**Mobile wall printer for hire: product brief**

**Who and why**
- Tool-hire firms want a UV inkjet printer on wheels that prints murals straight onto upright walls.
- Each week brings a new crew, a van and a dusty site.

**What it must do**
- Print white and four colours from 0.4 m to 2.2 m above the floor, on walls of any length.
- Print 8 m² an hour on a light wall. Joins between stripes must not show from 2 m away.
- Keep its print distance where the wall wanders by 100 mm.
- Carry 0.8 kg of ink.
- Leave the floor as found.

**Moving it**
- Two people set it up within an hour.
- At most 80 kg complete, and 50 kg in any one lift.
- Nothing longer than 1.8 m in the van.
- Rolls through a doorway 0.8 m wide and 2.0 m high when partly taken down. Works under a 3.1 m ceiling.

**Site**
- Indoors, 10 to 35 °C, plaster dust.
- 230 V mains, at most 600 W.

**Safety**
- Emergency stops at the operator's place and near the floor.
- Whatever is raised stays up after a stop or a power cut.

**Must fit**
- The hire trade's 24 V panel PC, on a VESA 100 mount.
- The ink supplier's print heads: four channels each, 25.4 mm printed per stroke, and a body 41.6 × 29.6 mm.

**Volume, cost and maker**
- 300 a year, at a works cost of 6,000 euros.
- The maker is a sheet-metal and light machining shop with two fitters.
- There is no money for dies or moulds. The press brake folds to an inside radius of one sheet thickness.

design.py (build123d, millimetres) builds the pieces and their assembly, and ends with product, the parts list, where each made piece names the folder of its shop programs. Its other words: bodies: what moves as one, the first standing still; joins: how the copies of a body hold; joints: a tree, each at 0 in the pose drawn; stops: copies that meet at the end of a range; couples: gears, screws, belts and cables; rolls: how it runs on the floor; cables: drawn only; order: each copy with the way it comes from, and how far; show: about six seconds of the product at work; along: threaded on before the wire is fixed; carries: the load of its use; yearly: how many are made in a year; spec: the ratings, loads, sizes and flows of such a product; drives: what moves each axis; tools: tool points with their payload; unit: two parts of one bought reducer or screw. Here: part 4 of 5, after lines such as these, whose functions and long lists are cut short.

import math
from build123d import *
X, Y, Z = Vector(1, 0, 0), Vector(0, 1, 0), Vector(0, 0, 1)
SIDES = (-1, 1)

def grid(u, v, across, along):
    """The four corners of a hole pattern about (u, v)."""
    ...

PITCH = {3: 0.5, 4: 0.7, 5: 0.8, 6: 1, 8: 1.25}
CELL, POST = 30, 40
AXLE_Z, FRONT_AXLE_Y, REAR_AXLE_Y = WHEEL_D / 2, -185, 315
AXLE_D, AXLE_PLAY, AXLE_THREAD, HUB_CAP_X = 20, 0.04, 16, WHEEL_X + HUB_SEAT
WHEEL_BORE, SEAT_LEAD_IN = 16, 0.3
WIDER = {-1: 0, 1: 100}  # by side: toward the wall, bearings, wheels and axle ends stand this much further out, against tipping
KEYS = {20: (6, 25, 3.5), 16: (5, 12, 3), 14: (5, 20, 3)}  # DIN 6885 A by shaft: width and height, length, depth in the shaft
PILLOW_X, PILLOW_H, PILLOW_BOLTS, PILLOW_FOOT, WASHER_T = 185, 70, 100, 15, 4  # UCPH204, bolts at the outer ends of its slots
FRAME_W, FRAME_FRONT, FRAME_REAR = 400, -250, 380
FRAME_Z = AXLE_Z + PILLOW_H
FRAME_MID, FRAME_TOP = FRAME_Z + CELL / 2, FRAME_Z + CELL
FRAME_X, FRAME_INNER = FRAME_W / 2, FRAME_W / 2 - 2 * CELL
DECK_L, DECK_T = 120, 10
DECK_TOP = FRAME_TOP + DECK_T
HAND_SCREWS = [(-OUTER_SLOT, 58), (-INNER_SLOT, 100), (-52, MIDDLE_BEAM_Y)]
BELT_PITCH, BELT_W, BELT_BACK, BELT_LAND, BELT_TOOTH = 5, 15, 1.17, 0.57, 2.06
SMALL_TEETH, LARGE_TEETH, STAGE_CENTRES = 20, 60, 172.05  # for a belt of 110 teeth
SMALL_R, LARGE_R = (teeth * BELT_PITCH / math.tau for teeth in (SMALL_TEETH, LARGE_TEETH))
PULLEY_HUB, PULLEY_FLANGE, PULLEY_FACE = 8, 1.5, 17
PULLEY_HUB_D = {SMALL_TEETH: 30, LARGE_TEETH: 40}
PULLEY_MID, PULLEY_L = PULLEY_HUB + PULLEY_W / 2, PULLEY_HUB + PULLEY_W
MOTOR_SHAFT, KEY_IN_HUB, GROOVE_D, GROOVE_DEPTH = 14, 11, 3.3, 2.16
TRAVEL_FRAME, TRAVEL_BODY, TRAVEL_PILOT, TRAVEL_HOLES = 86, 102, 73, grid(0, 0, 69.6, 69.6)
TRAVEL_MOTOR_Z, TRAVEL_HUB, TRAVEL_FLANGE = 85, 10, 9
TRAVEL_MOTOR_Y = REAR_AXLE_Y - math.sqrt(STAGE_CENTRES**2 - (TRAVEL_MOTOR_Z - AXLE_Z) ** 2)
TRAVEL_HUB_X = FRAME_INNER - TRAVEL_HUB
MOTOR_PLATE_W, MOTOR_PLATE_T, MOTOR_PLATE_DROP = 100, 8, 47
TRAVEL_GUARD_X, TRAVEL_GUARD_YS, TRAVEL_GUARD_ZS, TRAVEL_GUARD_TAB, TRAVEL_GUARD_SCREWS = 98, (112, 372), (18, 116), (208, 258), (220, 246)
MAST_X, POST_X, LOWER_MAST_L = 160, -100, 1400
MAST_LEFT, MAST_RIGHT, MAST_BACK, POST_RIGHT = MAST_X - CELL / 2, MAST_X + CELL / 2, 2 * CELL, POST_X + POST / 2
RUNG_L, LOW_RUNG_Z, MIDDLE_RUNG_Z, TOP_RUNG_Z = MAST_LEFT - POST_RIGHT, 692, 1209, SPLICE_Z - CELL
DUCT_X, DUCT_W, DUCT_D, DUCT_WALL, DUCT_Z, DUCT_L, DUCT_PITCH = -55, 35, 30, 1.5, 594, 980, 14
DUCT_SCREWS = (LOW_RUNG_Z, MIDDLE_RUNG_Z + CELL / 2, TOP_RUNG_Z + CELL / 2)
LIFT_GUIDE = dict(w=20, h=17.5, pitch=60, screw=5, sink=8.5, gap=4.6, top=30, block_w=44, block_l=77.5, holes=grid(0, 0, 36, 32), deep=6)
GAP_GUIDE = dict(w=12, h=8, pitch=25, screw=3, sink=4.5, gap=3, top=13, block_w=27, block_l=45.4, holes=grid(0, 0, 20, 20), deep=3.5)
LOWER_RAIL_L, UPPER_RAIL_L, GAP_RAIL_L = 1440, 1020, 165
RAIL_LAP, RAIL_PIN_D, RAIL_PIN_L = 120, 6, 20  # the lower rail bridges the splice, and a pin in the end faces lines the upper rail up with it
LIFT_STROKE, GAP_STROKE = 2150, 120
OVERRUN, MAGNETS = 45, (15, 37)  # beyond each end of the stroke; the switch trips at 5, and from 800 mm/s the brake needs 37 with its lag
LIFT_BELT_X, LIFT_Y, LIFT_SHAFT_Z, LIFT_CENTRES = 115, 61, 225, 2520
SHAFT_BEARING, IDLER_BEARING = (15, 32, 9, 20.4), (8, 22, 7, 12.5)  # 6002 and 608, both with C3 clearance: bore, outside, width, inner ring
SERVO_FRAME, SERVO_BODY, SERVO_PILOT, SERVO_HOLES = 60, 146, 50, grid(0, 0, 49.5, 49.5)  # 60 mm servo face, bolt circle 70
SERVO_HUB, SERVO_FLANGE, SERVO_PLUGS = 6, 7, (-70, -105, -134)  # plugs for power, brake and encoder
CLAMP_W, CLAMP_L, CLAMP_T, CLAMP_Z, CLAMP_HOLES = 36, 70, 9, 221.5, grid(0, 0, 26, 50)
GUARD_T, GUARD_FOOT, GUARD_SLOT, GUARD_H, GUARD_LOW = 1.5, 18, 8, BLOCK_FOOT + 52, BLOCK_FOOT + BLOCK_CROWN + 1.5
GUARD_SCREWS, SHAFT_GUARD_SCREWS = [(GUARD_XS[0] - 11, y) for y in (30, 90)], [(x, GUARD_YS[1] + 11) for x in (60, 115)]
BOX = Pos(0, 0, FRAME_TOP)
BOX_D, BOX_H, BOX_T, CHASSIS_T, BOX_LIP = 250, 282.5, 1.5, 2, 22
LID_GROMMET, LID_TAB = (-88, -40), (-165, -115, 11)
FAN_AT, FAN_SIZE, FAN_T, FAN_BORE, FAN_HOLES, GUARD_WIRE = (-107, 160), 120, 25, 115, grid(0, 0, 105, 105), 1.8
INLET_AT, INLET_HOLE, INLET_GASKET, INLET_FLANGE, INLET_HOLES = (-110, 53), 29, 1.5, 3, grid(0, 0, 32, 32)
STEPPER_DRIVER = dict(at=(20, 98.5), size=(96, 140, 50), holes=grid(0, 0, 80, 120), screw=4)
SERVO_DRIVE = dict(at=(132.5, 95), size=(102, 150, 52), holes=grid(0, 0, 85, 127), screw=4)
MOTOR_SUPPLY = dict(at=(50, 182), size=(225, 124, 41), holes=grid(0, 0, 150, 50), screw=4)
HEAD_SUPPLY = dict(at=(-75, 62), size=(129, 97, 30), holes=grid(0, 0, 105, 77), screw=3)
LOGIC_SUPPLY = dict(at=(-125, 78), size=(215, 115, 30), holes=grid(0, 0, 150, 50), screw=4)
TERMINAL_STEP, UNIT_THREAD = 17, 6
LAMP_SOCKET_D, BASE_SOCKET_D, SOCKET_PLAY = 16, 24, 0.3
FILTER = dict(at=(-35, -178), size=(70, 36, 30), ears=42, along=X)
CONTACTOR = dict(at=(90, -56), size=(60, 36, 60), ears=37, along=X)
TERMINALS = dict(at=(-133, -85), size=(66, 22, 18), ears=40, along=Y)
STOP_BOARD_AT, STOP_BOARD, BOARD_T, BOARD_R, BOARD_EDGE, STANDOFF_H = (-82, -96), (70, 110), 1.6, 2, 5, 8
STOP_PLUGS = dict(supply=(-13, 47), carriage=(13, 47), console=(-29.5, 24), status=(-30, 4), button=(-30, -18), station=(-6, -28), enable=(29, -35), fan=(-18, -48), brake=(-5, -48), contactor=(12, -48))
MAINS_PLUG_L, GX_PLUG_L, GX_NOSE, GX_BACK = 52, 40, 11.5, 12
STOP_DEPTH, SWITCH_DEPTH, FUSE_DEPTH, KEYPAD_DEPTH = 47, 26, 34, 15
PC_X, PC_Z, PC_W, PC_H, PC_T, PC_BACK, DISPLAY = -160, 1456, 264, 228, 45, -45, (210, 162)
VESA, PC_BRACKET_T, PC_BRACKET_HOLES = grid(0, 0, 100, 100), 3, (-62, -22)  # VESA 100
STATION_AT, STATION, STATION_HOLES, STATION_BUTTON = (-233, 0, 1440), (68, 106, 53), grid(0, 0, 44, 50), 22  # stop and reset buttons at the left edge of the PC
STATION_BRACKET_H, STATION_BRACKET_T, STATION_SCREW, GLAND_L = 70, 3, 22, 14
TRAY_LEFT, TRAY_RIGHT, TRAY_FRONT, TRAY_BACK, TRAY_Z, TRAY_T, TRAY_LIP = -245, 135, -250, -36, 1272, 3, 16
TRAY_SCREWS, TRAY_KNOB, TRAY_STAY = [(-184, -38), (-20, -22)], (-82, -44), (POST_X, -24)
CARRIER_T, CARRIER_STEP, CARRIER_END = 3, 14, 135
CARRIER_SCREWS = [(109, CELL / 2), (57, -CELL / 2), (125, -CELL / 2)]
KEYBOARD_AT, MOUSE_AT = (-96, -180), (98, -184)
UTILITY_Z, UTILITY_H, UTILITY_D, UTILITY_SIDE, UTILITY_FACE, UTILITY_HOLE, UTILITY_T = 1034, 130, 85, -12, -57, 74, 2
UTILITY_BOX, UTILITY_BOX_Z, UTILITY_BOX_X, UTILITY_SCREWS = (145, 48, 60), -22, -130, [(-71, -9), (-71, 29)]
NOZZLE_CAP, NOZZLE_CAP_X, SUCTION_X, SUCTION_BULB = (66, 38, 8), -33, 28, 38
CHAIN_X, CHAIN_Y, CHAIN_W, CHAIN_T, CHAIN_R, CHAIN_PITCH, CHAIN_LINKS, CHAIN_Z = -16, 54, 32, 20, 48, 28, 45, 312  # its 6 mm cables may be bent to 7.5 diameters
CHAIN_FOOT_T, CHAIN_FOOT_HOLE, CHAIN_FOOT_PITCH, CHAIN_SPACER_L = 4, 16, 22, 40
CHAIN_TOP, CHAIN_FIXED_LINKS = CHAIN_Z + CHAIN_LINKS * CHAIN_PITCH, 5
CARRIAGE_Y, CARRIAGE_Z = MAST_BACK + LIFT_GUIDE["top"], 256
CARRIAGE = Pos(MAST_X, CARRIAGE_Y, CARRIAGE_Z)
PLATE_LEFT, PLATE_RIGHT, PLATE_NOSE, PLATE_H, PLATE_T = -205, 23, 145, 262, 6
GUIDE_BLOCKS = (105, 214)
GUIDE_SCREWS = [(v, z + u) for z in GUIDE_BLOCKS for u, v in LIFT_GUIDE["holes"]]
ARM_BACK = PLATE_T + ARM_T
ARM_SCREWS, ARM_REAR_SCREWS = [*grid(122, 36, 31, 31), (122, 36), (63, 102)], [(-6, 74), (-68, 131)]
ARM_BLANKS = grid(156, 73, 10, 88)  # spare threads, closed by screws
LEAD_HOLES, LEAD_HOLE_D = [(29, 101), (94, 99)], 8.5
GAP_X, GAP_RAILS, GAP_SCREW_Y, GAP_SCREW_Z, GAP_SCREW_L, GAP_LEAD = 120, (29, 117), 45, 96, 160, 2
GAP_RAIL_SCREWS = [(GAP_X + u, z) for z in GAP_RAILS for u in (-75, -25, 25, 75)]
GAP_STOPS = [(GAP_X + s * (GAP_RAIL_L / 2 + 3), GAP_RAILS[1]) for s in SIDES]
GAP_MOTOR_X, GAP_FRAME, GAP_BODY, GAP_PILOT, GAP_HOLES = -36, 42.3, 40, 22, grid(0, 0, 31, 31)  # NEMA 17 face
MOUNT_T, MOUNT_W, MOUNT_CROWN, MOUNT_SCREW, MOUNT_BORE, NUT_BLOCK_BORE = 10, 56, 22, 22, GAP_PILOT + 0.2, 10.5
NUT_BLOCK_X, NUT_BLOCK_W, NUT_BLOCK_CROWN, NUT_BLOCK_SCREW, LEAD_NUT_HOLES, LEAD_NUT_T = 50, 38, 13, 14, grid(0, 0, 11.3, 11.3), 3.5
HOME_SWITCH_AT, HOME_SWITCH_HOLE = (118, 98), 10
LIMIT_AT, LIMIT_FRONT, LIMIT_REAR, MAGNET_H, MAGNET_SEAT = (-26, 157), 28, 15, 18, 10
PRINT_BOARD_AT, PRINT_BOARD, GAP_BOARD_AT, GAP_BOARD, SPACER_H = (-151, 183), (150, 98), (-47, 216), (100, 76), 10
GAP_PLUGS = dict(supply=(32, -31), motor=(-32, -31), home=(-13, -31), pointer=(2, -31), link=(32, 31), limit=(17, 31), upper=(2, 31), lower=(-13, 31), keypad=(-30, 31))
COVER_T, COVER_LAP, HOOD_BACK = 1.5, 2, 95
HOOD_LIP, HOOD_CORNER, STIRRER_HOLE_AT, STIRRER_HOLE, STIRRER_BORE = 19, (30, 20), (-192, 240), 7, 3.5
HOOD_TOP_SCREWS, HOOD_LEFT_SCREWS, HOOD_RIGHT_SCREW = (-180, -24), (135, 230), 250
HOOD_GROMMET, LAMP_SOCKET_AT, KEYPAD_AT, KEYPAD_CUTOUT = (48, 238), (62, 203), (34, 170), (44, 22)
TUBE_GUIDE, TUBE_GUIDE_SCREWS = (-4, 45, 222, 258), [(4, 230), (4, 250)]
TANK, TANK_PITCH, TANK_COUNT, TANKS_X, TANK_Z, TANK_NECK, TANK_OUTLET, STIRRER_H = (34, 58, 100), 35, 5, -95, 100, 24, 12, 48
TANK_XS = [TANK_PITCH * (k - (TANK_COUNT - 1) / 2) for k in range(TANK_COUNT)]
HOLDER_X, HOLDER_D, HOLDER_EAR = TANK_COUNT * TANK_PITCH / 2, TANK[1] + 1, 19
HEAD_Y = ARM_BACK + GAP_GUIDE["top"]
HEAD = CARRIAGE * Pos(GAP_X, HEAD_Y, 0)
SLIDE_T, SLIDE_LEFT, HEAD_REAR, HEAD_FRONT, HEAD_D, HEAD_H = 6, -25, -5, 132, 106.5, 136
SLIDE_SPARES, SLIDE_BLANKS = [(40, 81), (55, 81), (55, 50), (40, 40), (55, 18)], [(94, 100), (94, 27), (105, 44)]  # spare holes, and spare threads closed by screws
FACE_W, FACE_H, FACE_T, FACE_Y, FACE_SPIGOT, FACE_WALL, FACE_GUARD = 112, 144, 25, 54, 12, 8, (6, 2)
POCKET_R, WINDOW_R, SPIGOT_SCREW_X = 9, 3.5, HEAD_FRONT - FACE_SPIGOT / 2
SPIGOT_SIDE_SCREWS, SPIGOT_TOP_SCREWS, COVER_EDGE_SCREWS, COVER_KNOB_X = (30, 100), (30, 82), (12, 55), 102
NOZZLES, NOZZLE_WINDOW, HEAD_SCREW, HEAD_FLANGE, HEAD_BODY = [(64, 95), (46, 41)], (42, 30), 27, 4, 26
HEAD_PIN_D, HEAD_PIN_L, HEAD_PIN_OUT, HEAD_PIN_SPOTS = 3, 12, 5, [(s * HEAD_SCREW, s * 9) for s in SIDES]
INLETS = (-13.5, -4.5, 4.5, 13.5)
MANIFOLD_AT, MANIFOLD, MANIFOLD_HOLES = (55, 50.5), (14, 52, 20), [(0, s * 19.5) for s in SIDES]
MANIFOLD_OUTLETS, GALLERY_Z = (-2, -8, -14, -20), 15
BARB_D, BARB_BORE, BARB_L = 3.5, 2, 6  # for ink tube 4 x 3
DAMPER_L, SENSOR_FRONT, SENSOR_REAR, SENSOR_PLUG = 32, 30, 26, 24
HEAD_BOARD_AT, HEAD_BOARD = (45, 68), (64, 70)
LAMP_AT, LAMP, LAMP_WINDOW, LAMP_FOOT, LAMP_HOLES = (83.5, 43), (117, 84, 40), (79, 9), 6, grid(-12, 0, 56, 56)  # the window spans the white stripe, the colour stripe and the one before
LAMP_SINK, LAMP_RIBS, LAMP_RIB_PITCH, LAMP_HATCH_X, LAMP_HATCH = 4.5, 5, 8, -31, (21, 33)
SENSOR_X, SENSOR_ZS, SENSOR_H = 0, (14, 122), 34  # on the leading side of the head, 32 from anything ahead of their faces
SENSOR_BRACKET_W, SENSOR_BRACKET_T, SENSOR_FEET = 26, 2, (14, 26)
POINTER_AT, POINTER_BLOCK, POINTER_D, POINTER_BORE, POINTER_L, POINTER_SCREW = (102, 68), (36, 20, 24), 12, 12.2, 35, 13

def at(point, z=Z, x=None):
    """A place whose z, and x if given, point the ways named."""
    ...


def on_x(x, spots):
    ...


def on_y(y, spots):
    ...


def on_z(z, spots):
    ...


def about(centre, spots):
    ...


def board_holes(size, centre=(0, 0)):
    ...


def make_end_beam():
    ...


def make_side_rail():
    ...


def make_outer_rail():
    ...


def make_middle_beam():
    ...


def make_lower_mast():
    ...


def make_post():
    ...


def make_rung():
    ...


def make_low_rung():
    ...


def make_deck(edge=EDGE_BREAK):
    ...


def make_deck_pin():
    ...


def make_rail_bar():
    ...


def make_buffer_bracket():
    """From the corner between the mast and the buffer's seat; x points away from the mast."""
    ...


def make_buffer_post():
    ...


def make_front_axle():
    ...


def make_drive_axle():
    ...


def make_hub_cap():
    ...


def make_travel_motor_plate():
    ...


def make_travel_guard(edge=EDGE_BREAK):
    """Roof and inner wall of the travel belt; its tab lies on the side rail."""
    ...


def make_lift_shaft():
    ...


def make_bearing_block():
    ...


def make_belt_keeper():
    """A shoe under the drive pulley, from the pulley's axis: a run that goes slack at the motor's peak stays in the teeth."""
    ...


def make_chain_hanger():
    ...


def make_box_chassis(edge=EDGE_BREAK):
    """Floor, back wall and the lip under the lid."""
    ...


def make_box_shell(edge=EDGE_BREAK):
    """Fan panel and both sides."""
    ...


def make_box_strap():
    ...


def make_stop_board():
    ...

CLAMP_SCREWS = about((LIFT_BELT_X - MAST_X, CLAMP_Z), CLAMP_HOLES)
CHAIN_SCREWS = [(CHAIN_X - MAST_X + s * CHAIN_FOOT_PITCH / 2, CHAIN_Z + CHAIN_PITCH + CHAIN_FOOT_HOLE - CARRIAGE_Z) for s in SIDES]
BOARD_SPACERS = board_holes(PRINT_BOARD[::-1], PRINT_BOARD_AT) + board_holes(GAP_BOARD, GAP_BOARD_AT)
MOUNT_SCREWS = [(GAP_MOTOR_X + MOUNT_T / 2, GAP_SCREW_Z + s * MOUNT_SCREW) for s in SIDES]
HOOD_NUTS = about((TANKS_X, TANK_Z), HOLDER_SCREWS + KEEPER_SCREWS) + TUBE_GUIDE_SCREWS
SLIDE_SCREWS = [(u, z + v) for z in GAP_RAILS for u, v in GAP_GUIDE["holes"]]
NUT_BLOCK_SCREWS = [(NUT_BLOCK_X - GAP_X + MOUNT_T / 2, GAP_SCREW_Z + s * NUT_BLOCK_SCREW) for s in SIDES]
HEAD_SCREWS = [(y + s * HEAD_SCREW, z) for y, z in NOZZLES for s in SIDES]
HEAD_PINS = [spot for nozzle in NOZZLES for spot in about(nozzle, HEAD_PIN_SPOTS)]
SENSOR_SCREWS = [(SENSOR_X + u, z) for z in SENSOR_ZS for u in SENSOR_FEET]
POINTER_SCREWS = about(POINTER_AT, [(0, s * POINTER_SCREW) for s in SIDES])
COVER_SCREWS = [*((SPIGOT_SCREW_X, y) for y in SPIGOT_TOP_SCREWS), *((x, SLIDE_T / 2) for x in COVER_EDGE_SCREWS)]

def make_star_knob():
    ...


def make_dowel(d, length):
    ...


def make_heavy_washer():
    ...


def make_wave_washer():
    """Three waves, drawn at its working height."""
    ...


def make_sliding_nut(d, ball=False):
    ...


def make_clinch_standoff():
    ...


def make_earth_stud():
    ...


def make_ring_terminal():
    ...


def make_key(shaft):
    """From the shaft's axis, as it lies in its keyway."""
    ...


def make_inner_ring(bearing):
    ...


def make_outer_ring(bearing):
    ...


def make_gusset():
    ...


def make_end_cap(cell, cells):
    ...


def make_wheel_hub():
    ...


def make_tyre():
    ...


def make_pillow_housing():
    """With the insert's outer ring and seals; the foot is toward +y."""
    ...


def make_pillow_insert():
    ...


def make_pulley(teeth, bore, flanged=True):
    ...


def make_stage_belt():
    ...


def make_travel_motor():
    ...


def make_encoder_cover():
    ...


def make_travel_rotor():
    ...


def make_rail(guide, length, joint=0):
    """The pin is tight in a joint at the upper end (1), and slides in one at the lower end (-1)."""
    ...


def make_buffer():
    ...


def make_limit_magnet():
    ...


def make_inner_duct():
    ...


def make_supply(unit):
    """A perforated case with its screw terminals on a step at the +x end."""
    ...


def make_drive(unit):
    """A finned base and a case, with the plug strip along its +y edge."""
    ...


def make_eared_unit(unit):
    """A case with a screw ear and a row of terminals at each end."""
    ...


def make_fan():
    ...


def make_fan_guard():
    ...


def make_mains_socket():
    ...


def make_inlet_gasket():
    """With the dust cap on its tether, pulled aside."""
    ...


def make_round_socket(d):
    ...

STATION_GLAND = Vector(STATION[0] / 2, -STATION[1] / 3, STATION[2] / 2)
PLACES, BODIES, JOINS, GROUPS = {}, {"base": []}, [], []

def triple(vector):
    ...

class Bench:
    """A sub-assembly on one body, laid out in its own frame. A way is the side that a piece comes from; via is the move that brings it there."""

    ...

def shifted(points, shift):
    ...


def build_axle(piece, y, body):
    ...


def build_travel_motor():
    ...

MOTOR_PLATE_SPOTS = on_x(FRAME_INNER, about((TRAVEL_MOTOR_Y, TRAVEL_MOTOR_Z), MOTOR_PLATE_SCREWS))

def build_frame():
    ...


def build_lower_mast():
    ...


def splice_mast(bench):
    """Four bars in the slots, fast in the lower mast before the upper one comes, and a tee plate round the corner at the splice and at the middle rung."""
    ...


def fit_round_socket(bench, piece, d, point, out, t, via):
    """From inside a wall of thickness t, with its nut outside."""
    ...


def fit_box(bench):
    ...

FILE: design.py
def build_head_cover():
    bench = Bench("head cover", "head", HEAD)
    t, back = COVER_T, HEAD_D + COVER_T
    pressed, pillars = (bench.put("Head cover", Pos()), "press"), board_holes(HEAD_BOARD, HEAD_BOARD_AT)
    bench.screw("Clinch nut M4", on_z(HEAD_H, about(LAMP_AT, LAMP_HOLES)), -Z, join=pressed)
    bench.screw("Clinch nut M3", on_y(HEAD_D, POINTER_SCREWS + SENSOR_SCREWS), -Y, join=pressed)
    bench.put("Clinch standoff", [at(point, -Y) for point in on_y(back, pillars)], Y, join=pressed)
    bench.put("Sensor bracket", [at((SENSOR_X, back, z), Y) for z in SENSOR_ZS], Y)
    bench.screw("Button screw M3x6", on_y(back + SENSOR_BRACKET_T, SENSOR_SCREWS), Y)
    for z in SENSOR_ZS:
        eye = Vector(SENSOR_X, back + SENSOR_H, z)
        bench.put("Nut M18", at(eye, -X, Z), -X)
        bench.unit({"Gap sensor": None, "Sensor end": None}, at(eye, X), -X, 50)
        bench.put("Nut M18", at(eye + X * SENSOR_BRACKET_T, X, Z), X)
    bench.screw("Head board", on_y(back - STANDOFF_H, [HEAD_BOARD_AT]), -Y)
    bench.screw("Button screw M3x6", on_y(back - STANDOFF_H - BOARD_T, pillars), -Y)
    (x, z), (_, depth, length) = POINTER_AT, POINTER_BLOCK
    nose = at((x + length / 2, back + depth / 2, z), X, -Z)
    bench.put("Pointer block", nose, Y)
    bench.put("Pointer", nose, -X)
    bench.screw("Set screw M3x3", [(x, back + (depth + POINTER_D) / 2 + 3, z)], Y)
    bench.put("Pointer cover", at((x, back + depth, z), X, -Z), Y)
    bench.screw("Cap screw M3x25", on_y(back + depth + t, POINTER_SCREWS), Y)
    return bench


POCKET_X = HEAD_FRONT + FACE_T - FACE_WALL
DAMPER_SEATS = [[(POCKET_X - HEAD_BODY, y + u, z) for u in INLETS] for y, z in NOZZLES]


def build_nozzles():
    bench = Bench("nozzles", "head", HEAD)
    plate = bench.put("Nozzle plate", at((HEAD_FRONT, 0, 0), X))
    bench.screw("Head pin", on_x(POCKET_X + HEAD_PIN_L - HEAD_PIN_OUT, HEAD_PINS), -X, join=(plate, "press"))
    heads = [bench.put("Print head", at(point, X, rows), -X) for point, rows in zip(on_x(POCKET_X, NOZZLES), (Y, -Y))]
    bench.screw("Cap screw M3x10", on_x(POCKET_X - HEAD_FLANGE, HEAD_SCREWS), -X)
    for head, seats in zip(heads, DAMPER_SEATS):
        bench.screw("Damper", seats, -X, join=(head, "press"))
    return bench


def build_slide():
    bench = Bench("slide", "head", HEAD)
    bench.put("Slide plate", Pos())
    bench.put("Nut block", at((NUT_BLOCK_X - GAP_X, GAP_SCREW_Y - HEAD_Y, GAP_SCREW_Z), -X), Y)
    bench.screw("Cap screw M4x12", on_y(0, NUT_BLOCK_SCREWS), -Y)
    bench.screw("Ink manifold", on_y(SLIDE_T, [MANIFOLD_AT]), Y)
    bench.screw("Cap screw M3x14", on_y(0, about(MANIFOLD_AT, MANIFOLD_HOLES)), -Y)
    bench.screw("Cap screw M3x5", on_y(0, SLIDE_BLANKS), -Y)
    bench.take(build_nozzles(), X)
    bench.screw("Button screw M4x12", [(SPIGOT_SCREW_X, 0, z) for z in SPIGOT_SIDE_SCREWS], -Y)
    return bench


def build_print_unit():
    bench = Bench("print unit", "carriage", CARRIAGE)
    axis, head = (GAP_SCREW_Y, GAP_SCREW_Z), Vector(GAP_X, HEAD_Y, 0)
    arm = bench.put("Arm plate", Pos(0, PLATE_T, 0))
    bench.screw("Button screw M3x6", on_y(PLATE_T, ARM_BLANKS), -Y)
    rails = [at((GAP_X, ARM_BACK, z), Y) for z in GAP_RAILS]
    bench.put("Gap rail", rails, Y)
    bench.screw("Cap screw M3x10", on_y(ARM_BACK + GAP_GUIDE["h"] - GAP_GUIDE["sink"], GAP_RAIL_SCREWS), Y)
    bench.put("Gap block", rails, X, 120, "head")
    bench.screw("Dowel 5x18", on_y(PLATE_T, GAP_STOPS), Y, join=(arm, "press"))
    bench.screw("Home switch", on_y(ARM_BACK, [HOME_SWITCH_AT]), Y)
    bench.screw("Cap screw M3x10", on_y(ARM_BACK + 3, about(HOME_SWITCH_AT, [(s * HOME_SWITCH_HOLE, 0) for s in SIDES])), Y)
    bench.put("Gap motor mount", at((GAP_MOTOR_X, *axis), -X), Y)
    bench.screw("Countersunk screw M4x16", on_y(PLATE_T, MOUNT_SCREWS), -Y)
    bench.take(build_slide(), Y)
    bench.locked("Cap screw M3x10", shifted(on_y(SLIDE_T, SLIDE_SCREWS), head), Y, "head")
    bench.put("Lead nut", at((NUT_BLOCK_X, *axis), X), -X, 20, "head")
    bench.screw("Cap screw M3x10", on_x(NUT_BLOCK_X - LEAD_NUT_T, about(axis, LEAD_NUT_HOLES)), -X, "head")
    bench.unit({"Gap motor": None, "Gap screw": "gap screw"}, at((GAP_MOTOR_X, *axis), X), -X, GAP_SCREW_L + 10)
    bench.screw("Cap screw M3x14", on_x(GAP_MOTOR_X + MOUNT_T, about(axis, GAP_HOLES)), X)
    bench.take(build_head_cover(), Y, 120)
    for z, out in ((-COVER_T, -Z), (HEAD_H + COVER_T, Z)):
        bench.screw("Button screw M3x8", shifted(on_z(z, COVER_SCREWS), head), out, "head")
    roof = head + Z * (HEAD_H + COVER_T)
    bench.screw("Cover knob", [roof + Vector(COVER_KNOB_X, SLIDE_T / 2)], Z, "head")
    bench.unit({"UV lamp": "head", "Lamp window": "head"}, Pos(roof + Vector(LAMP_AT)), Z)
    bench.screw("Cap screw M4x45", shifted(on_z(LAMP_FOOT + LAMP[2] - LAMP_SINK, about(LAMP_AT, LAMP_HOLES)), roof), Z, "head")
    return bench


TANK_SEATS = [(TANKS_X + u, HOOD_BACK + HOLDER_D / 2, TANK_Z) for u in TANK_XS]


def build_hood():
    bench = Bench("hood", "carriage", CARRIAGE)
    hood, outside = bench.put("Carriage hood", Pos()), HOOD_BACK + COVER_T
    bench.screw("Clinch nut M3", on_y(HOOD_BACK - COVER_T, HOOD_NUTS), -Y, join=(hood, "press"))
    bench.put("Grommet", at((PLATE_RIGHT, *HOOD_GROMMET), X), X, 10)
    bench.put("Small grommet", at(on_y(HOOD_BACK - COVER_T, [STIRRER_HOLE_AT])[0], Y), Y, 10)
    fit_round_socket(bench, "Round socket", LAMP_SOCKET_D, (PLATE_RIGHT, *LAMP_SOCKET_AT), X, COVER_T, -Y * HOOD_BACK)
    bench.screw("Keypad", [(PLATE_RIGHT + COVER_T, *KEYPAD_AT)], X, join=(hood, "snap"))
    bench.put("Tank holder", Pos(TANKS_X, HOOD_BACK, TANK_Z), Y)
    bench.put("Ink tank", [Pos(*seat) for seat in TANK_SEATS[1:]], Z, 120)
    bench.put("White tank", Pos(*TANK_SEATS[0]), Z, 120)
    bench.put("Tank keeper", Pos(TANKS_X, HOOD_BACK, TANK_Z + TANK[2]), Z, 60)
    bench.put("Tube guide", Pos(0, HOOD_BACK, TUBE_GUIDE[2]), Y)
    bench.screw("Button screw M3x6", on_y(outside, HOOD_NUTS), Y)
    return bench


def fit_carriage(line):
    bench = Bench("carriage", "carriage", CARRIAGE)
    bench.steps = line.steps
    plate = bench.put("Carriage plate", Pos(), Y)
    bench.locked("Cap screw M5x12", on_y(PLATE_T, GUIDE_SCREWS), Y)
    line.put("Lift belt", at((LIFT_BELT_X, LIFT_Y, LIFT_SHAFT_Z), X, Z), in_place="threaded")
    clamp, teeth = [(LIFT_BELT_X - MAST_X, CLAMP_Z)], LIFT_Y + SMALL_R - BELT_LAND - CARRIAGE_Y
    bench.put("Belt pad", at(on_y(0, clamp)[0], Y), -X)
    bench.put("Belt clamp", at(on_y(teeth, clamp)[0], Y), -X)
    bench.locked("Cap screw M4x30", on_y(teeth - CLAMP_T, CLAMP_SCREWS), -Y, travel=130, via=X * FRAME_W)
    bench.put("Nut M12", at(on_y(0, [LIMIT_AT])[0], -Y), -X)
    bench.screw("Limit switch", on_y(0, [LIMIT_AT]), Y, travel=40)
    bench.screw("Nut M12", on_y(PLATE_T, [LIMIT_AT]), Y)
    bench.take(build_print_unit(), Y)
    bench.screw("Button screw M4x12", on_y(0, ARM_SCREWS), -Y)
    bench.screw("Cap screw M4x12", on_y(ARM_BACK, ARM_REAR_SCREWS), Y)
    bench.screw("Lead bush", on_y(0, LEAD_HOLES), -Y, join=(plate, "press"))
    line.put("Chain fixed end", Pos(CHAIN_X, CHAIN_Y, CHAIN_TOP), Y)
    bench.screw("Chain spacer", on_y(PLATE_T, CHAIN_SCREWS), Y)
    line.put("Chain moving end", Pos(CHAIN_X, CHAIN_Y + 2 * CHAIN_R, CHAIN_Z + CHAIN_PITCH), Y, body="carriage")
    line.screw("Cap screw M4x12", [(CHAIN_X + s * CHAIN_FOOT_PITCH / 2, CHAIN_Y - CHAIN_T / 2, CHAIN_TOP + CHAIN_FOOT_HOLE) for s in SIDES], Y)
    bench.screw("Cap screw M4x50", on_y(PLATE_T + CHAIN_SPACER_L + CHAIN_FOOT_T, CHAIN_SCREWS), Y)
    bench.screw("Board spacer", on_y(PLATE_T, BOARD_SPACERS), Y)
    for piece, spot, along in (("Print board", PRINT_BOARD_AT, Z), ("Gap board", GAP_BOARD_AT, -X)):
        bench.put(piece, at(on_y(PLATE_T + SPACER_H, [spot])[0], Y, along), Y)
    bench.screw("Button screw M3x6", on_y(PLATE_T + SPACER_H + BOARD_T, BOARD_SPACERS), Y)
    bench.take(build_hood(), Y, 110)
    edge = PLATE_T / 2
    bench.screw("Button screw M3x8", [(x, edge, PLATE_H + COVER_T) for x in HOOD_TOP_SCREWS], Z)
    bench.screw("Button screw M3x8", [(PLATE_LEFT - COVER_T, edge, z) for z in HOOD_LEFT_SCREWS], -X)
    bench.screw("Button screw M3x8", [(PLATE_RIGHT + COVER_T, edge, HOOD_RIGHT_SCREW)], X)
    bench.screw("Round plug", [(PLATE_RIGHT, *LAMP_SOCKET_AT)], X)


def fit_console(bench):
    duct, carrier = [(DUCT_X, 0, z) for z in DUCT_SCREWS], on_y(0, about((0, MIDDLE_RUNG_Z), CARRIER_SCREWS))
    stay, shelf = on_y(0, about((0, TRAY_Z), [TRAY_STAY])), [(MAST_X, 0, UTILITY_Z + s * UTILITY_HOLE) for s in SIDES]
    leg = [(POST_RIGHT, POST / 2, PC_Z + z) for z in PC_BRACKET_HOLES]
    bench.slot_nuts(5, duct, -Y, X)
    bench.slot_nuts(6, carrier, -Y, X)
    bench.slot_nuts(6, stay + shelf, -Y, Z)
    bench.slot_nuts(6, leg, X, Z)
    bench.put("Wire duct", Pos(DUCT_X, 0, DUCT_Z), -Y)
    bench.put("Button screw M5x8", [at(point, -Y) for point in shifted(duct, -Y * DUCT_WALL)], -Y, 45)

    pc = Bench("panel PC", frame=Pos(PC_X, PC_BACK, PC_Z))
    JOINS.append([*pc.unit({"Display": None, "Panel PC": None}, at((0, 0, 0), -Y)), "glue"])  # bonded in by the PC's maker
    pc.put("PC bracket", Pos(), Y)
    pc.screw("Button screw M4x8", on_y(PC_BRACKET_T, VESA), Y)
    bench.take(pc, -Y)
    bench.screw("Cap screw M6x10", shifted(leg, X * PC_BRACKET_T), X)

    station, rear = Bench("stop station", frame=Pos(*STATION_AT)), [(POST_X, POST, STATION_AT[2] + s * STATION_SCREW) for s in SIDES]
    buttons = [station.place(piece, at((-STATION[2], 0, s * STATION_BUTTON), -X)) for piece, s in zip(("Reset button", "Station button"), SIDES)]
    station.step([station.place("Stop station", at((0, 0, 0), -X)), *buttons])
    station.put("Station bracket", Pos(), X)
    station.screw("Button screw M4x10", on_x(STATION_BRACKET_T, STATION_HOLES), X)
    bench.slot_nuts(6, rear, Y, Z)
    bench.take(station, Y)
    bench.screw("Cap screw M6x10", shifted(rear, Y * STATION_BRACKET_T), Y)

    flange = TRAY_BACK - TRAY_T
    bench.put("Tray spacer", at(stay[0], -Y), -Y)
    arm = Bench("tray carrier", frame=Pos(0, 0, TRAY_Z))
    pressed = (arm.put("Tray carrier", Pos(0, 0, MIDDLE_RUNG_Z - TRAY_Z)), "press")
    arm.screw("Clinch nut M4", on_y(TRAY_BACK + CARRIER_T, TRAY_SCREWS), Y, join=pressed)
    arm.screw("Clinch nut M6", on_y(TRAY_BACK + CARRIER_T, [TRAY_KNOB]), Y, join=pressed)
    bench.take(arm, -Y)
    bench.screw("Cap screw M6x10", shifted(carrier, -Y * CARRIER_T), -Y)
    tray = bench.put("Keyboard tray", Pos(0, 0, TRAY_Z), -Y)
    bench.screw("Cap screw M6x45", shifted(stay, Y * flange), -Y)
    bench.screw("Button screw M4x10", on_y(flange, about((0, TRAY_Z), TRAY_SCREWS)), -Y)
    bench.screw("Thumb screw", on_y(flange, about((0, TRAY_Z), [TRAY_KNOB])), -Y)
    bench.put("Keyboard", Pos(*KEYBOARD_AT, TRAY_Z), Z, join=(tray, "rests"))
    bench.put("Mouse", Pos(*MOUSE_AT, TRAY_Z), Z, join=(tray, "rests"))

    box = Bench("utility box", frame=Pos(MAST_X, 0, UTILITY_Z))
    trough = box.put("Utility box", Pos(UTILITY_BOX_X, UTILITY_T - UTILITY_D, UTILITY_BOX_Z))
    box.screw("Clinch nut M4", on_y(UTILITY_T - UTILITY_D + BOX_T, UTILITY_SCREWS), Y, join=(trough, "press"))
    box.put("Utility bracket", Pos(), -Y)
    box.screw("Button screw M4x8", on_y(-UTILITY_D, UTILITY_SCREWS), -Y)
    bench.take(box, -Y)
    bench.screw("Cap screw M6x10", shifted(shelf, -Y * UTILITY_T), -Y)
    floor = box.frame * Pos(UTILITY_BOX_X, UTILITY_T - UTILITY_D + UTILITY_BOX[1] / 2, UTILITY_BOX_Z + BOX_T)
    under = trough
    for k in range(len(NOZZLES)):
        under = bench.put("Nozzle cap", floor * Pos(NOZZLE_CAP_X, 0, k * NOZZLE_CAP[2]), Z, 70, join=(under, "rests"))
    bench.put("Suction tool", floor * Pos(SUCTION_X, 0, 0), Z, 70, join=(trough, "rests"))


def build_printer():
    line = Bench("printer")
    motor, axle = Vector(0, TRAVEL_MOTOR_Y, TRAVEL_MOTOR_Z), Vector(0, REAR_AXLE_Y, AXLE_Z)
    line.take(build_axle("Drive axle", REAR_AXLE_Y, "rear axle"))
    line.take(build_travel_motor(), -Y)
    line.put("Stage belt", at(motor + X * (TRAVEL_HUB_X - PULLEY_MID), X, axle - motor), in_place="threaded")  # endless: slipped over the wheel and the pulleys
    line.take(build_axle("Front axle", FRONT_AXLE_Y, "front axle"), -Y)
    line.take(build_frame(), Z)
    feet = on_z(FRAME_Z - PILLOW_FOOT, [spot for y in (FRONT_AXLE_Y, REAR_AXLE_Y) for spot in grid(WIDER[1] / 2, y, 2 * PILLOW_X + WIDER[1], PILLOW_BOLTS)])
    line.screw("Heavy washer", feet, -Z)
    line.screw("Cap screw M8x25", shifted(feet, -Z * WASHER_T), -Z)
    line.screw("Cap screw M6x16", shifted(MOTOR_PLATE_SPOTS, -X * MOTOR_PLATE_T), -X)
    tab = [(FRAME_INNER, y, FRAME_MID) for y in TRAVEL_GUARD_SCREWS]
    line.slot_nuts(5, tab, -X, Y)
    line.put("Travel guard", Pos(), -X - Y, 75, via=-Z * FRAME_TOP)
    line.screw("Button screw M5x8", shifted(tab, -X * GUARD_T), -X)
    line.take(build_lower_mast(), Z)
    line.screw("Star knob", on_z(DECK_TOP, HAND_SCREWS), Z)
    fit_box(line)
    for piece, screws in (("Shaft guard", SHAFT_GUARD_SCREWS), ("Lift guard", GUARD_SCREWS)):
        line.put(piece, Pos(0, 0, DECK_TOP), Z, GUARD_H, via=Y * DECK_L)
        line.screw("Button screw M4x8", on_z(DECK_TOP + GUARD_T, screws), Z)
    for z in GUIDE_BLOCKS:
        line.put("Lift block", at((MAST_X, MAST_BACK, CARRIAGE_Z + z), Y, Z), Z, LOWER_RAIL_L + 10, "carriage")
    splice_mast(line)
    fit_carriage(line)
    fit_console(line)
    return GROUPS + line.steps


ORDER = build_printer()


def copies(piece, part):
    return [place * part for place in PLACES[piece]]


# ---------------------------------------------------------------- cables and ink tubes

CABLES = []
BLACK, BROWN, BLUE, EARTH, RED, GREY = "black rubber", "brown plastic", "blue plastic", "green plastic", "red plastic", "grey plastic"


def port(copy, point, way=Z):
    """Where a lead leaves a copy, in the piece's own coordinates."""
    piece, _, number = copy.rpartition("-")
    plane = Plane(PLACES[piece][int(number) - 1])
    body = next(body for body, names in BODIES.items() if copy in names)
    return body, plane.from_local_coords(Vector(point)), plane.from_local_coords(way) - plane.origin


def stations(body, frame):
    """Points (x, y, z) or (x, y, z, heading) that a lead passes."""
    return lambda *points: [(body, frame.position + Vector(point[:3]), point[3] if point[3:] else None) for point in points]


on_base, in_box, on_carriage, on_head = stations("base", Pos()), stations("base", BOX), stations("carriage", CARRIAGE), stations("head", HEAD)


def lead(d, finish, start, between, end):
    run = [start, *between, (*end[:2], -end[2])]
    headings = [way or (point - run[k - 1][1]).normalized() + (run[k + 1][1] - point).normalized() for k, (_, point, way) in enumerate(run)]
    CABLES.append({"d": d, "finish": finish, "through": [[body, triple(point), triple(way.normalized())] for (body, point, _), way in zip(run, headings)]})


def supply_port(piece, unit, k):
    length, _, height = unit["size"]
    return port(f"{piece}-1", ((length - TERMINAL_STEP) / 2, 9.5 * k, height / 2 + 3))


def drive_port(piece, unit, x):
    _, length, height = unit["size"]
    return port(f"{piece}-1", (x, length / 2 + 10, height - 12), Y)


def top_port(piece, unit, end, side):
    length, width, height = unit["size"]
    return port(f"{piece}-1", (end * (length / 2 - 8), side * width / 4, height + 2))


def board_port(piece, spot):
    return port(f"{piece}-1", (*spot, BOARD_T))


def strip_port(piece, size, x, side):
    return port(f"{piece}-1", (x, side * (size[1] / 2 - 6), BOARD_T + 9))

def wire_mains():
    x, z = INLET_AT[0], FRAME_TOP + INLET_AT[1]
    rings = [port(f"Ring terminal-{k + 1}", (17, 0, 2.4), X) for k in range(4)]
    lead(8, BLACK, port("Mains plug-1", (0, 0, MAINS_PLUG_L)), on_base((x, -330, z - 35, -Z), (x + 6, -332, 60), (x + 30, -348, 10)), on_base((0, -408, 4, Vector(-4, 3)))[0])
    lead(3, EARTH, port("Mains socket-1", (0, -7, -18), -Z), in_box((-112, -212, 28)), rings[0])
    lead(3, EARTH, rings[1], in_box((-90, -176, 30), (-88, -160, 130), (-20, -130, 200), (-90, -105, 215), (-108, -88, 262)), rings[3])  # with slack to lift the lid
    lead(3, EARTH, rings[2], in_box((-128, -146, 20), (-133, -124, 44)), top_port("Terminal block", TERMINALS, -1, 0))
    lead(3, BROWN, port("Mains socket-1", (-6, 4, -18), -Z), in_box((-122, -208, 85), (-140, -190, 205)), port("Fuse holder-1", (0, 0, -FUSE_DEPTH), -Z))
    lead(3, BROWN, port("Fuse holder-1", (5, 0, 8 - FUSE_DEPTH), X), in_box((-158, -150, 236)), port("Mains switch-1", (-5, -8, -SWITCH_DEPTH), -Z))
    lead(3, BLUE, port("Mains socket-1", (6, 4, -18), -Z), in_box((-108, -205, 85), (-135, -135, 215)), port("Mains switch-1", (5, -8, -SWITCH_DEPTH), -Z))
    for s, colour in zip(SIDES, (BROWN, BLUE)):
        lead(3, colour, port("Mains switch-1", (5 * s, 8, -SWITCH_DEPTH), -Z), in_box((-145, 5 * s - 138, 180), (-75, 9 * s - 172, 80)), top_port("Mains filter", FILTER, -1, s))
        lead(3, colour, top_port("Mains filter", FILTER, 1, s), in_box((-40, 4 * s - 150, 58), (-105, 4 * s - 122, 52)), top_port("Terminal block", TERMINALS, -1, -s))
    lead(5, GREY, top_port("Terminal block", TERMINALS, 1, 1), in_box((-150, -42, 46)), supply_port("Logic supply", LOGIC_SUPPLY, -3))
    lead(5, GREY, top_port("Terminal block", TERMINALS, 1, -1), [], supply_port("Head supply", HEAD_SUPPLY, 2))
    lead(5, GREY, top_port("Terminal block", TERMINALS, 1, 0), in_box((-120, -72, 90), (-66, -66, 146)), supply_port("Motor supply", MOTOR_SUPPLY, 3))


def wire_drives():
    stop = {name: board_port("Stop board", spot) for name, spot in STOP_PLUGS.items()}
    lead(5, RED, supply_port("Logic supply", LOGIC_SUPPLY, 1), in_box((-150, -42, 84), (-105, -50, 58)), stop["supply"])
    lead(4, GREY, port("Stop contacts-1", (0, 0, -STOP_DEPTH), -Z), in_box((-122, -80, 200), (-112, -110, 90)), stop["button"])
    for u, colour in ((-1, RED), (1, BLACK)):
        lead(1.6, colour, port("Fan-1", (48 - u, 42, FAN_T)), in_box((u - 70, -196, 104), (u - 92, -152, 50)), board_port("Stop board", about(STOP_PLUGS["fan"], [(u, 0)])[0]))
    lead(4, RED, stop["contactor"], in_box((-55, -125, 95), (40, -70, 120)), top_port("Contactor", CONTACTOR, -1, -1))
    lead(3, RED, stop["brake"], in_box((-70, -150, 130), (20, -180, 215), (85, -202, 208)), drive_port("Servo drive", SERVO_DRIVE, 38))
    lead(3, RED, stop["enable"], in_box((-48, -138, 130), (-20, -180, 215)), drive_port("Stepper driver", STEPPER_DRIVER, 38))
    lead(6, RED, supply_port("Motor supply", MOTOR_SUPPLY, -3), in_box((-35, -62, 200), (50, -56, 125)), top_port("Contactor", CONTACTOR, -1, 1))
    lead(6, RED, top_port("Contactor", CONTACTOR, 1, -1), in_box((98, -100, 170), (60, -185, 212)), drive_port("Stepper driver", STEPPER_DRIVER, -30))
    lead(6, RED, top_port("Contactor", CONTACTOR, 1, 1), in_box((125, -62, 130), (106, -120, 200), (110, -186, 218)), drive_port("Servo drive", SERVO_DRIVE, 24))
    for z, x, d in zip(SERVO_PLUGS, (6, -6, -24), (7, 4, 6)):
        lead(d, BLACK, drive_port("Servo drive", SERVO_DRIVE, x), in_box((SERVO_DRIVE["at"][0] - x, -178, 208, Y)), port("Lift motor-1", (SERVO_FRAME / 2 + 12, 0, z), X))
    lead(9, BLACK, drive_port("Stepper driver", STEPPER_DRIVER, 0), in_box((0, -175, 226), (-135, -75, 172)), port("Base socket-1", (0, 0, -GX_BACK), -Z))
    under = on_base((-160, 80, 295), (-135, 128, 200), (-105, 140, 122), (-30, 100, 120), (110, 66, 124), (190, 58, 116), (222, 66, 92))
    lead(9, BLACK, port("Base plug-1", (0, 0, GX_PLUG_L)), under, port("Travel motor-1", (TRAVEL_FRAME / 2 + 11, 0, -89), X))


CHAIN_MOUTH = on_carriage((CHAIN_X - MAST_X, CHAIN_Y + 2 * CHAIN_R - CARRIAGE_Y, CHAIN_Z + CHAIN_PITCH + 8 - CARRIAGE_Z, Z))[0]


def chain_run(x):
    """Down the hanging strand of the energy chain and round its bend."""
    bend = on_carriage(*((x - MAST_X, CHAIN_Y - CARRIAGE_Y + u * CHAIN_R, CHAIN_Z - CARRIAGE_Z + v * CHAIN_R, way) for u, v, way in ((0, 0, -Z), (1, -1, Y), (2, 0, Z))))
    return on_base((x, CHAIN_Y, CHAIN_TOP - CHAIN_FIXED_LINKS * CHAIN_PITCH, -Z)) + bend


def wire_mast():
    (x, y), duct = LID_GROMMET, (DUCT_X, -DUCT_D / 2)
    trunk = in_box((x, y - 10, BOX_H - 50, -Z))[0]
    lead(5, RED, board_port("Stop board", STOP_PLUGS["console"]), in_box((-108, -62, 110)), trunk)
    lead(3, GREY, board_port("Stop board", STOP_PLUGS["status"]), in_box((-104, -84, 110)), trunk)
    lead(6, GREY, board_port("Stop board", STOP_PLUGS["station"]), in_box((-84, -108, 60), (-74, -86, 130)), trunk)  # seven cores, up the duct to the stop station
    lead(4, RED, supply_port("Head supply", HEAD_SUPPLY, -3), in_box((-120, -48, 112)), trunk)
    lead(4, GREY, drive_port("Stepper driver", STEPPER_DRIVER, 30), in_box((-30, -180, 200), (-80, -75, 200)), trunk)
    lead(4, GREY, drive_port("Servo drive", SERVO_DRIVE, -38), in_box((160, -218, 245), (125, -235, 259, -X), (-40, -235, 259, -X), (-70, -195, 250), (-86, -80, 208)), trunk)
    rise = in_box((x, y - 10, BOX_H - 50), (x, y, BOX_H, Z)) + on_base((*duct, DUCT_Z, Z), (*duct, DUCT_Z + DUCT_L - 12, Z))
    loop = on_base((-28, -18, 1590), (10, -20, 1552), (-8, -16, 1482), (-20, -15, 1428), (0, -15, 1402), (20, -15, 1430), (26, -12, 1560), (22, 14, 1594), (8, 54, 1602), (CHAIN_X, CHAIN_Y, CHAIN_TOP, -Z))
    hood = [CHAIN_MOUTH] + on_carriage((-180, 66, 135, Z))
    # three 6 mm chain cables with plugs at both ends, wrapped outside the chain and tied in the duct and to both chain brackets, drawn as one bundle
    lead(12, BLACK, board_port("Stop board", STOP_PLUGS["carriage"]), rise + loop + chain_run(CHAIN_X) + hood, strip_port("Print board", PRINT_BOARD, -5, -1))
    for s in SIDES:
        top, *bend, (body, end, _) = chain_run(CHAIN_X + s * (CHAIN_W - CHAIN_T) / 2)
        lead(CHAIN_T, "black plastic", top, bend, (body, end, -Z))

    sockets = [port("Panel PC-1", (u, 6 - PC_H / 2, 15), -Y) for u in (-30, -20, -10, 17)]
    lead(6, BLACK, sockets[0], on_base((-215, -36, 1298), (-238, -22, 1250), (-172, -28, 1182), (-117, -26, 1204)), port("Wire duct-1", (-2, -DUCT_D, 43.5 * DUCT_PITCH), -X - Y))
    lead(5, BLACK, sockets[3], on_base((-128, -54, 1320), (-85, -48, 1326)), port("Wire duct-1", (-2, -DUCT_D, 52.5 * DUCT_PITCH), -X - Y))
    behind = on_base((-230, 74, 1468, X), (-88, 62, 1410, X), (-57, 30, 1399, -Y))
    lead(6, GREY, port("Stop station-1", STATION_GLAND + X * GLAND_L, X), behind, port("Wire duct-1", (-2, 0, 57.5 * DUCT_PITCH), Y))
    lead(3.5, BLACK, sockets[1], on_base((-200, -72, 1310), (-215, -88, 1290), (-175, -76, 1300), (-140, -92, 1284)), port("Keyboard-1", (-40, 60, 8), Y))
    lead(3, BLACK, sockets[2], on_base((-165, -70, 1302), (-110, -76, 1292), (-20, -70, 1276), (80, -94, 1276)), port("Mouse-1", (0, 52, 5), Y))


def wire_carriage():
    gap = {name: board_port("Gap board", spot) for name, spot in GAP_PLUGS.items()}
    lead(4, RED, CHAIN_MOUTH, on_carriage((-150, 58, 142), (-94, 46, 178)), gap["supply"])
    lead(5, RED, CHAIN_MOUTH, on_carriage((-150, 72, 135), (-50, 72, 195)), port("Round socket-1", (0, 0, -GX_BACK), -Z))
    lead(2, GREY, strip_port("Print board", PRINT_BOARD, 22, 1), on_carriage((-80, 58, 208)), port("Round socket-1", (0, 3.5, -GX_BACK), -Z))  # lamp enable
    lead(3, GREY, gap["link"], on_carriage((-93, 44, 244, -X)), strip_port("Print board", PRINT_BOARD, 57, 1))
    lead(4, BLACK, gap["motor"], on_carriage((-30, 56, 178), (-64, 52, 152)), port("Gap motor-1", (0, GAP_FRAME / 2 + 6, 4.5 - GAP_BODY), Y))
    lead(3, BLACK, gap["limit"], on_carriage((-64, 44, 228), (-42, 44, 168)), port("Limit switch-1", (2, 0, LIMIT_REAR)))
    lead(3, BLACK, CHAIN_MOUTH, on_carriage((-145, 50, 130), (-50, 36, 154)), port("Limit switch-1", (-2, 0, LIMIT_REAR)))  # both outputs, straight to the servo drive
    for u, colour in ((-3, BLACK), (-1, GREY), (1, GREY), (3, GREY)):
        pin = board_port("Gap board", about(GAP_PLUGS["keypad"], [(u, 0)])[0])
        lead(1.4, colour, pin, on_carriage((-15 - u, 38, 228, -Z), (-8 - u, 40, 188, -Z)), port("Keypad-1", (0, -u, -KEYPAD_DEPTH), -Z))
    (x0, z0), (x1, z1) = LEAD_HOLES
    inside = on_carriage((-26, 34, 178), (-4, 24, 150), (5, 17, 125), (x0 - 9, 23, z0, X), (x0, ARM_BACK, z0, -Y), (x0, -1, z0, -Y))
    front = on_carriage((x0 + 12, -11, z0), (62, -8, 88), (x1 - 11, -11, z1 - 4), (x1, -1, z1, Y), (x1, ARM_BACK - 1, z1, Y))
    lead(3, GREY, gap["home"], inside + front, port("Home switch-1", (-6, 0, 8), -X))
    x, z = STIRRER_HOLE_AT
    stirrer = on_carriage((x, HOOD_BACK - 6, z, Y), (x, HOOD_BACK + 6, z, Y))
    lead(3, BLACK, strip_port("Print board", PRINT_BOARD, 50, -1), stirrer, port("White tank-1", (-9, 0, TANK[2] + STIRRER_H - 8), -X))


def wire_head():
    """Every lead and tube hangs in a loop that is longer than the way between its ends with the head run right out."""
    gap = {name: board_port("Gap board", spot) for name, spot in GAP_PLUGS.items()}
    y, z = HOOD_GROMMET

    def drop(u, v):
        """Out of the hood's grommet, and down in front of the lamp's plug."""
        return on_carriage((PLATE_RIGHT - 12, y + u, z + v, X), (PLATE_RIGHT + 4, y + u, z + v, X), (44 + v, y + u - 3, z - 30, -Z))

    for s in SIDES:  # power and data to the head board
        between = on_carriage((-70, 52, 226 - 2 * s)) + drop(s - 4, -4 - s) + on_carriage((40, 68 + s, 120, -Z), (44, 70 + s, 70 - s)) + on_head((6, 70, 56 - 2 * s, X), (32, 70, 76 - 2 * s))
        lead(2, BLACK, strip_port("Print board", PRINT_BOARD, 38 - 2 * s, 1), between, strip_port("Head board", HEAD_BOARD, 2 * s, 1))
    for head, side in ((1, 1), (2, -1)):
        for s in SIDES:  # two flat cables to each head
            beside = on_head((88, NOZZLES[head - 1][0] + 20, NOZZLES[head - 1][1] + 4 * s, X))
            lead(1, GREY, strip_port("Head board", HEAD_BOARD, 14 + s, side), beside, port(f"Print head-{head}", (19 * side, 4 * s * side, -HEAD_BODY), -Z))
    tail = -SENSOR_REAR - SENSOR_PLUG
    upper = on_carriage((-30, 48, 246)) + drop(3, 4) + on_carriage((46, 74, 130), (40, 96, 92)) + on_head((-62, 132, 102))
    lead(4, BLACK, gap["upper"], upper, port("Sensor end-2", (0, 0, tail), -Z))
    lower = on_carriage((-20, 46, 240)) + drop(4, -3) + on_carriage((36, 76, 120), (38, 88, 24)) + on_head((-72, 120, 4))
    lead(4, BLACK, gap["lower"], lower, port("Sensor end-1", (0, 0, tail), -Z))
    pointer = on_carriage((-44, 48, 200), (-14, 46, 234)) + drop(-3, 4) + on_carriage((46, 68, 128), (44, 92, 60)) + on_head((-14, 118, 58))
    lead(3, BLACK, gap["pointer"], pointer, port("Pointer-1", (0, 0, 5 - POINTER_L), -Z))
    loop = on_carriage((89, 90, 194)) + on_head((-23, 108, 168), (10, 134, 150, X))
    lead(6, BLACK, port("Round plug-1", (0, 0, GX_PLUG_L)), loop, port("UV lamp-1", (14 - LAMP[0] / 2, LAMP[1] / 2, LAMP_FOOT + 12), Y))

    colours = [(f"Ink tank-{k + 1}", on_head((22, v, w, X)), port(f"Damper-{k + 5}", (0, 0, DAMPER_L))) for k, (_, v, w) in enumerate(DAMPER_SEATS[1])]
    white = "White tank-1", on_head((14, 40, 60)), port("Ink manifold-1", (-MANIFOLD[0] / 2 - BARB_L, 0, GALLERY_Z), -X)
    for k, (tank, inside, end) in enumerate([white, *colours]):
        outlet = port(tank, (0, 0, -TANK_OUTLET), -Z)
        x, back = outlet[1].X - MAST_X, HOOD_BACK + 8 + 5 * k
        arch = on_carriage((x + 20, back, 64, X), (10, back, 68), (31, back, 110, Z), (36, back - 12, 165), (60 + 2 * k, 78 + 5 * k, 188 - 3 * k, X))
        lead(4, "black plastic", outlet, arch + on_head((-20, 44 + 5 * k, 130), (-8, 42 + 5 * k, 78)) + inside, end)
    for k, v in enumerate(MANIFOLD_OUTLETS[::-1]):
        lead(4, "black plastic", port("Ink manifold-1", (0, v, MANIFOLD[2] + BARB_L)), [], port(f"Damper-{k + 1}", (0, 0, DAMPER_L)))


for wire in (wire_mains, wire_drives, wire_mast, wire_carriage, wire_head):
    wire()


# ---------------------------------------------------------------- bill of materials

BLACK_ANODISED, BLACK_POWDER, BOX_GREY = "black anodised", "#1b1b1e paint", "#37373c paint"


def made(material, finish, *names):
    return {name: {"folder": name.lower().replace(" ", "_"), "material": material, "finish": finish} for name in names}


def bought(name, material, finish, grams, threads=None, **more):
    return {"bought": name, "material": material, "finish": finish, "grams": grams, **({"threads": threads} if threads else {}), **more}


def thread(d, z0, z1, spots=((0, 0),), male=False, pitch=None):
    return [{"male": male, "d": d, "pitch": pitch or PITCH[d], "from": [x, y, z0], "to": [x, y, z1]} for x, y in spots]


def cross_thread(d, r0, r1, z):
    return [{"male": False, "d": d, "pitch": PITCH[d], "from": [r1, 0, z], "to": [r0, 0, z]}]


def pulley_entry(teeth, bore, grams, form=""):
    width, _, depth = KEYS[bore]
    tapped = cross_thread(5, bore / 2 - depth + width + 0.3, PULLEY_HUB_D[teeth] / 2, PULLEY_HUB / 2)
    return bought(f"timing pulley HTD 5M, {teeth} teeth, for a 15 belt, bore {bore} with keyway{form}", "aluminium", "aluminium", grams, tapped)


def cased(name, unit, finish, grams):
    return bought(name, "aluminium", finish, grams, thread(unit["screw"], 0, UNIT_THREAD, unit["holes"]))


def block_entry(name, guide, grams):
    return bought(name, "steel", "blackened steel", grams, thread(guide["screw"], guide["top"], guide["top"] - guide["deep"], guide["holes"]))


# Screws that have no lock washer get medium thread lock, except those in slot nuts, the hand screws and the earth studs
STANDARDS = {"Cap screw": "ISO4762", "Button screw": "ISO7380", "Countersunk screw": "ISO10642", "Set screw": "ISO4026", "Dowel": "ISO2338", "Clinch nut": "CLINCH"}
WHEEL = "drive wheel 125 x 50, polyurethane on a cast iron centre, bore 16 with keyway, 300 kg"
PILLOW = "tall pillow block UCPH204, sealed insert, bore 20"
TRAVEL_MOTOR = "closed-loop stepper motor NEMA 34, 48 V 6 A, 4.5 N m, 1000-line encoder, keyed shaft 14"
LIFT_MOTOR = "servo motor 60 frame, 48 V 400 W, 1.27 N m, 3000 rpm, 24 V spring brake 1.3 N m, 17-bit encoder, keyed shaft 14"
GAP_MOTOR = "stepper motor NEMA 17, 24 V 1.5 A, with lead screw Tr8 x 2 x 160 and brass nut"
PANEL_PC = "panel PC 10.4 inch touch, 24 V 30 W, two aerials, VESA 100"
UV_LAMP = "UV LED curing lamp 395 nm, 24 V 100 W, air cooled, with enable input and thermal cut-out"
GAP_SENSOR = "ultrasonic distance sensor M18, 30 to 300 mm, 24 V 30 mA, 0 to 10 V"
STOP_STATION = "control station with emergency stop button, head 40, turn to release, 2 NC, and reset button, 1 changeover, 24 V 6 A"
LIFT_RANGE = [-OVERRUN, LIFT_STROKE + OVERRUN]
GAP_AXIS = CARRIAGE.position + Vector(GAP_MOTOR_X, GAP_SCREW_Y, GAP_SCREW_Z)
GAP_REACH = round(GAP_STOPS[1][0] - GAP_X - 2.5 - GAP_GUIDE["block_l"] / 2, 1)


def hinge(name, on, moves, point):
    return {"name": name, "type": "hinge", "on": on, "moves": moves, "at": triple(point), "axis": [1, 0, 0]}


if __name__ == "__main__":
    assembly = Compound(children=[
        *copies("Drive axle", make_drive_axle()),  # Drive axle
        *copies("Axle key", make_key(AXLE_D)),  # Axle key
        *copies("Axle pulley", make_pulley(LARGE_TEETH, AXLE_D)),  # Axle pulley
        *copies("Pillow housing", make_pillow_housing()),  # Pillow housing
        *copies("Pillow insert", make_pillow_insert()),  # Pillow insert
        *copies("Wheel key", make_key(WHEEL_BORE)),  # Wheel key
        *copies("Wheel hub", make_wheel_hub()),  # Wheel hub
        *copies("Tyre", make_tyre()),  # Tyre
        *copies("Hub cap", make_hub_cap()),  # Hub cap
        *copies("Travel motor", make_travel_motor()),  # Travel motor
        *copies("Encoder cover", make_encoder_cover()),  # Encoder cover
        *copies("Travel rotor", make_travel_rotor()),  # Travel rotor
        *copies("Travel motor plate", make_travel_motor_plate()),  # Travel motor plate
        *copies("Small pulley", make_pulley(SMALL_TEETH, MOTOR_SHAFT)),  # Small pulley
        *copies("Stage belt", make_stage_belt()),  # Stage belt
        *copies("Front axle", make_front_axle()),  # Front axle
        *copies("Middle beam", make_middle_beam()),  # Middle beam
        *copies("Knob nut", make_sliding_nut(6, ball=True)),  # Knob nut
        *copies("Side rail", make_side_rail()),  # Side rail
        *copies("Outer rail", make_outer_rail()),  # Outer rail
        *copies("Gusset", make_gusset()),  # Gusset
        *copies("Sliding nut", make_sliding_nut(8)),  # Sliding nut
        *copies("End beam", make_end_beam()),  # End beam
        *copies("End cap", make_end_cap(CELL, 2)),  # End cap
        *copies("Heavy washer", make_heavy_washer()),  # Heavy washer
        *copies("Travel guard", make_travel_guard()),  # Travel guard
        *copies("Deck", make_deck()),  # Deck
        *copies("Deck pin", make_deck_pin()),  # Deck pin
        *copies("Belt keeper", make_belt_keeper()),  # Belt keeper
        *copies("Buffer post", make_buffer_post()),  # Buffer post
        *copies("Lower mast", make_lower_mast()),  # Lower mast
        *copies("Post", make_post()),  # Post
        *copies("Post cap", make_end_cap(POST, 1)),  # Post cap
        *copies("Low rung", make_low_rung()),  # Low rung
        *copies("Rung", make_rung()),  # Rung
        *copies("Lift shaft", make_lift_shaft()),  # Lift shaft
        *copies("Shaft bearing inner", make_inner_ring(SHAFT_BEARING)),  # Shaft bearing inner
        *copies("Shaft bearing outer", make_outer_ring(SHAFT_BEARING)),  # Shaft bearing outer
        *copies("Wave washer", make_wave_washer()),  # Wave washer
        *copies("Bearing block", make_bearing_block()),  # Bearing block
        *copies("Shaft key", make_key(MOTOR_SHAFT)),  # Shaft key
        *copies("Lift stage pulley", make_pulley(LARGE_TEETH, MOTOR_SHAFT, flanged=False)),  # Lift stage pulley
        *copies("Buffer bracket", make_buffer_bracket()),  # Buffer bracket
        *copies("Buffer", make_buffer()),  # Buffer
        *copies("Limit magnet", make_limit_magnet()),  # Limit magnet
        *copies("Lower rail", make_rail(LIFT_GUIDE, LOWER_RAIL_L, 1)),  # Lower rail
        *copies("Rail bar", make_rail_bar()),  # Rail bar
        *copies("Rail pin", make_dowel(RAIL_PIN_D, RAIL_PIN_L)),  # Rail pin
        *copies("Chain hanger", make_chain_hanger()),  # Chain hanger
        *copies("Star knob", make_star_knob()),  # Star knob
        *copies("Box chassis", make_box_chassis()),  # Box chassis
        *copies("Clinch standoff", make_clinch_standoff()),  # Clinch standoff
        *copies("Earth stud", make_earth_stud()),  # Earth stud
        *copies("Box shell", make_box_shell()),  # Box shell
        *copies("Box strap", make_box_strap()),  # Box strap
        *copies("Logic supply", make_supply(LOGIC_SUPPLY)),  # Logic supply
        *copies("Ring terminal", make_ring_terminal()),  # Ring terminal
        *copies("Inlet gasket", make_inlet_gasket()),  # Inlet gasket
        *copies("Mains socket", make_mains_socket()),  # Mains socket
        *copies("Stepper driver", make_drive(STEPPER_DRIVER)),  # Stepper driver
        *copies("Servo drive", make_drive(SERVO_DRIVE)),  # Servo drive
        *copies("Head supply", make_supply(HEAD_SUPPLY)),  # Head supply
        *copies("Mains filter", make_eared_unit(FILTER)),  # Mains filter
        *copies("Contactor", make_eared_unit(CONTACTOR)),  # Contactor
        *copies("Terminal block", make_eared_unit(TERMINALS)),  # Terminal block
        *copies("Stop board", make_stop_board()),  # Stop board
        *copies("Motor supply", make_supply(MOTOR_SUPPLY)),  # Motor supply
        *copies("Fan", make_fan()),  # Fan
        *copies("Fan guard", make_fan_guard()),  # Fan guard
        *copies("Inner duct", make_inner_duct()),  # Inner duct
        *copies("Round socket", make_round_socket(LAMP_SOCKET_D)),  # Round socket
        *copies("Base socket", make_round_socket(BASE_SOCKET_D)),  # Base socket
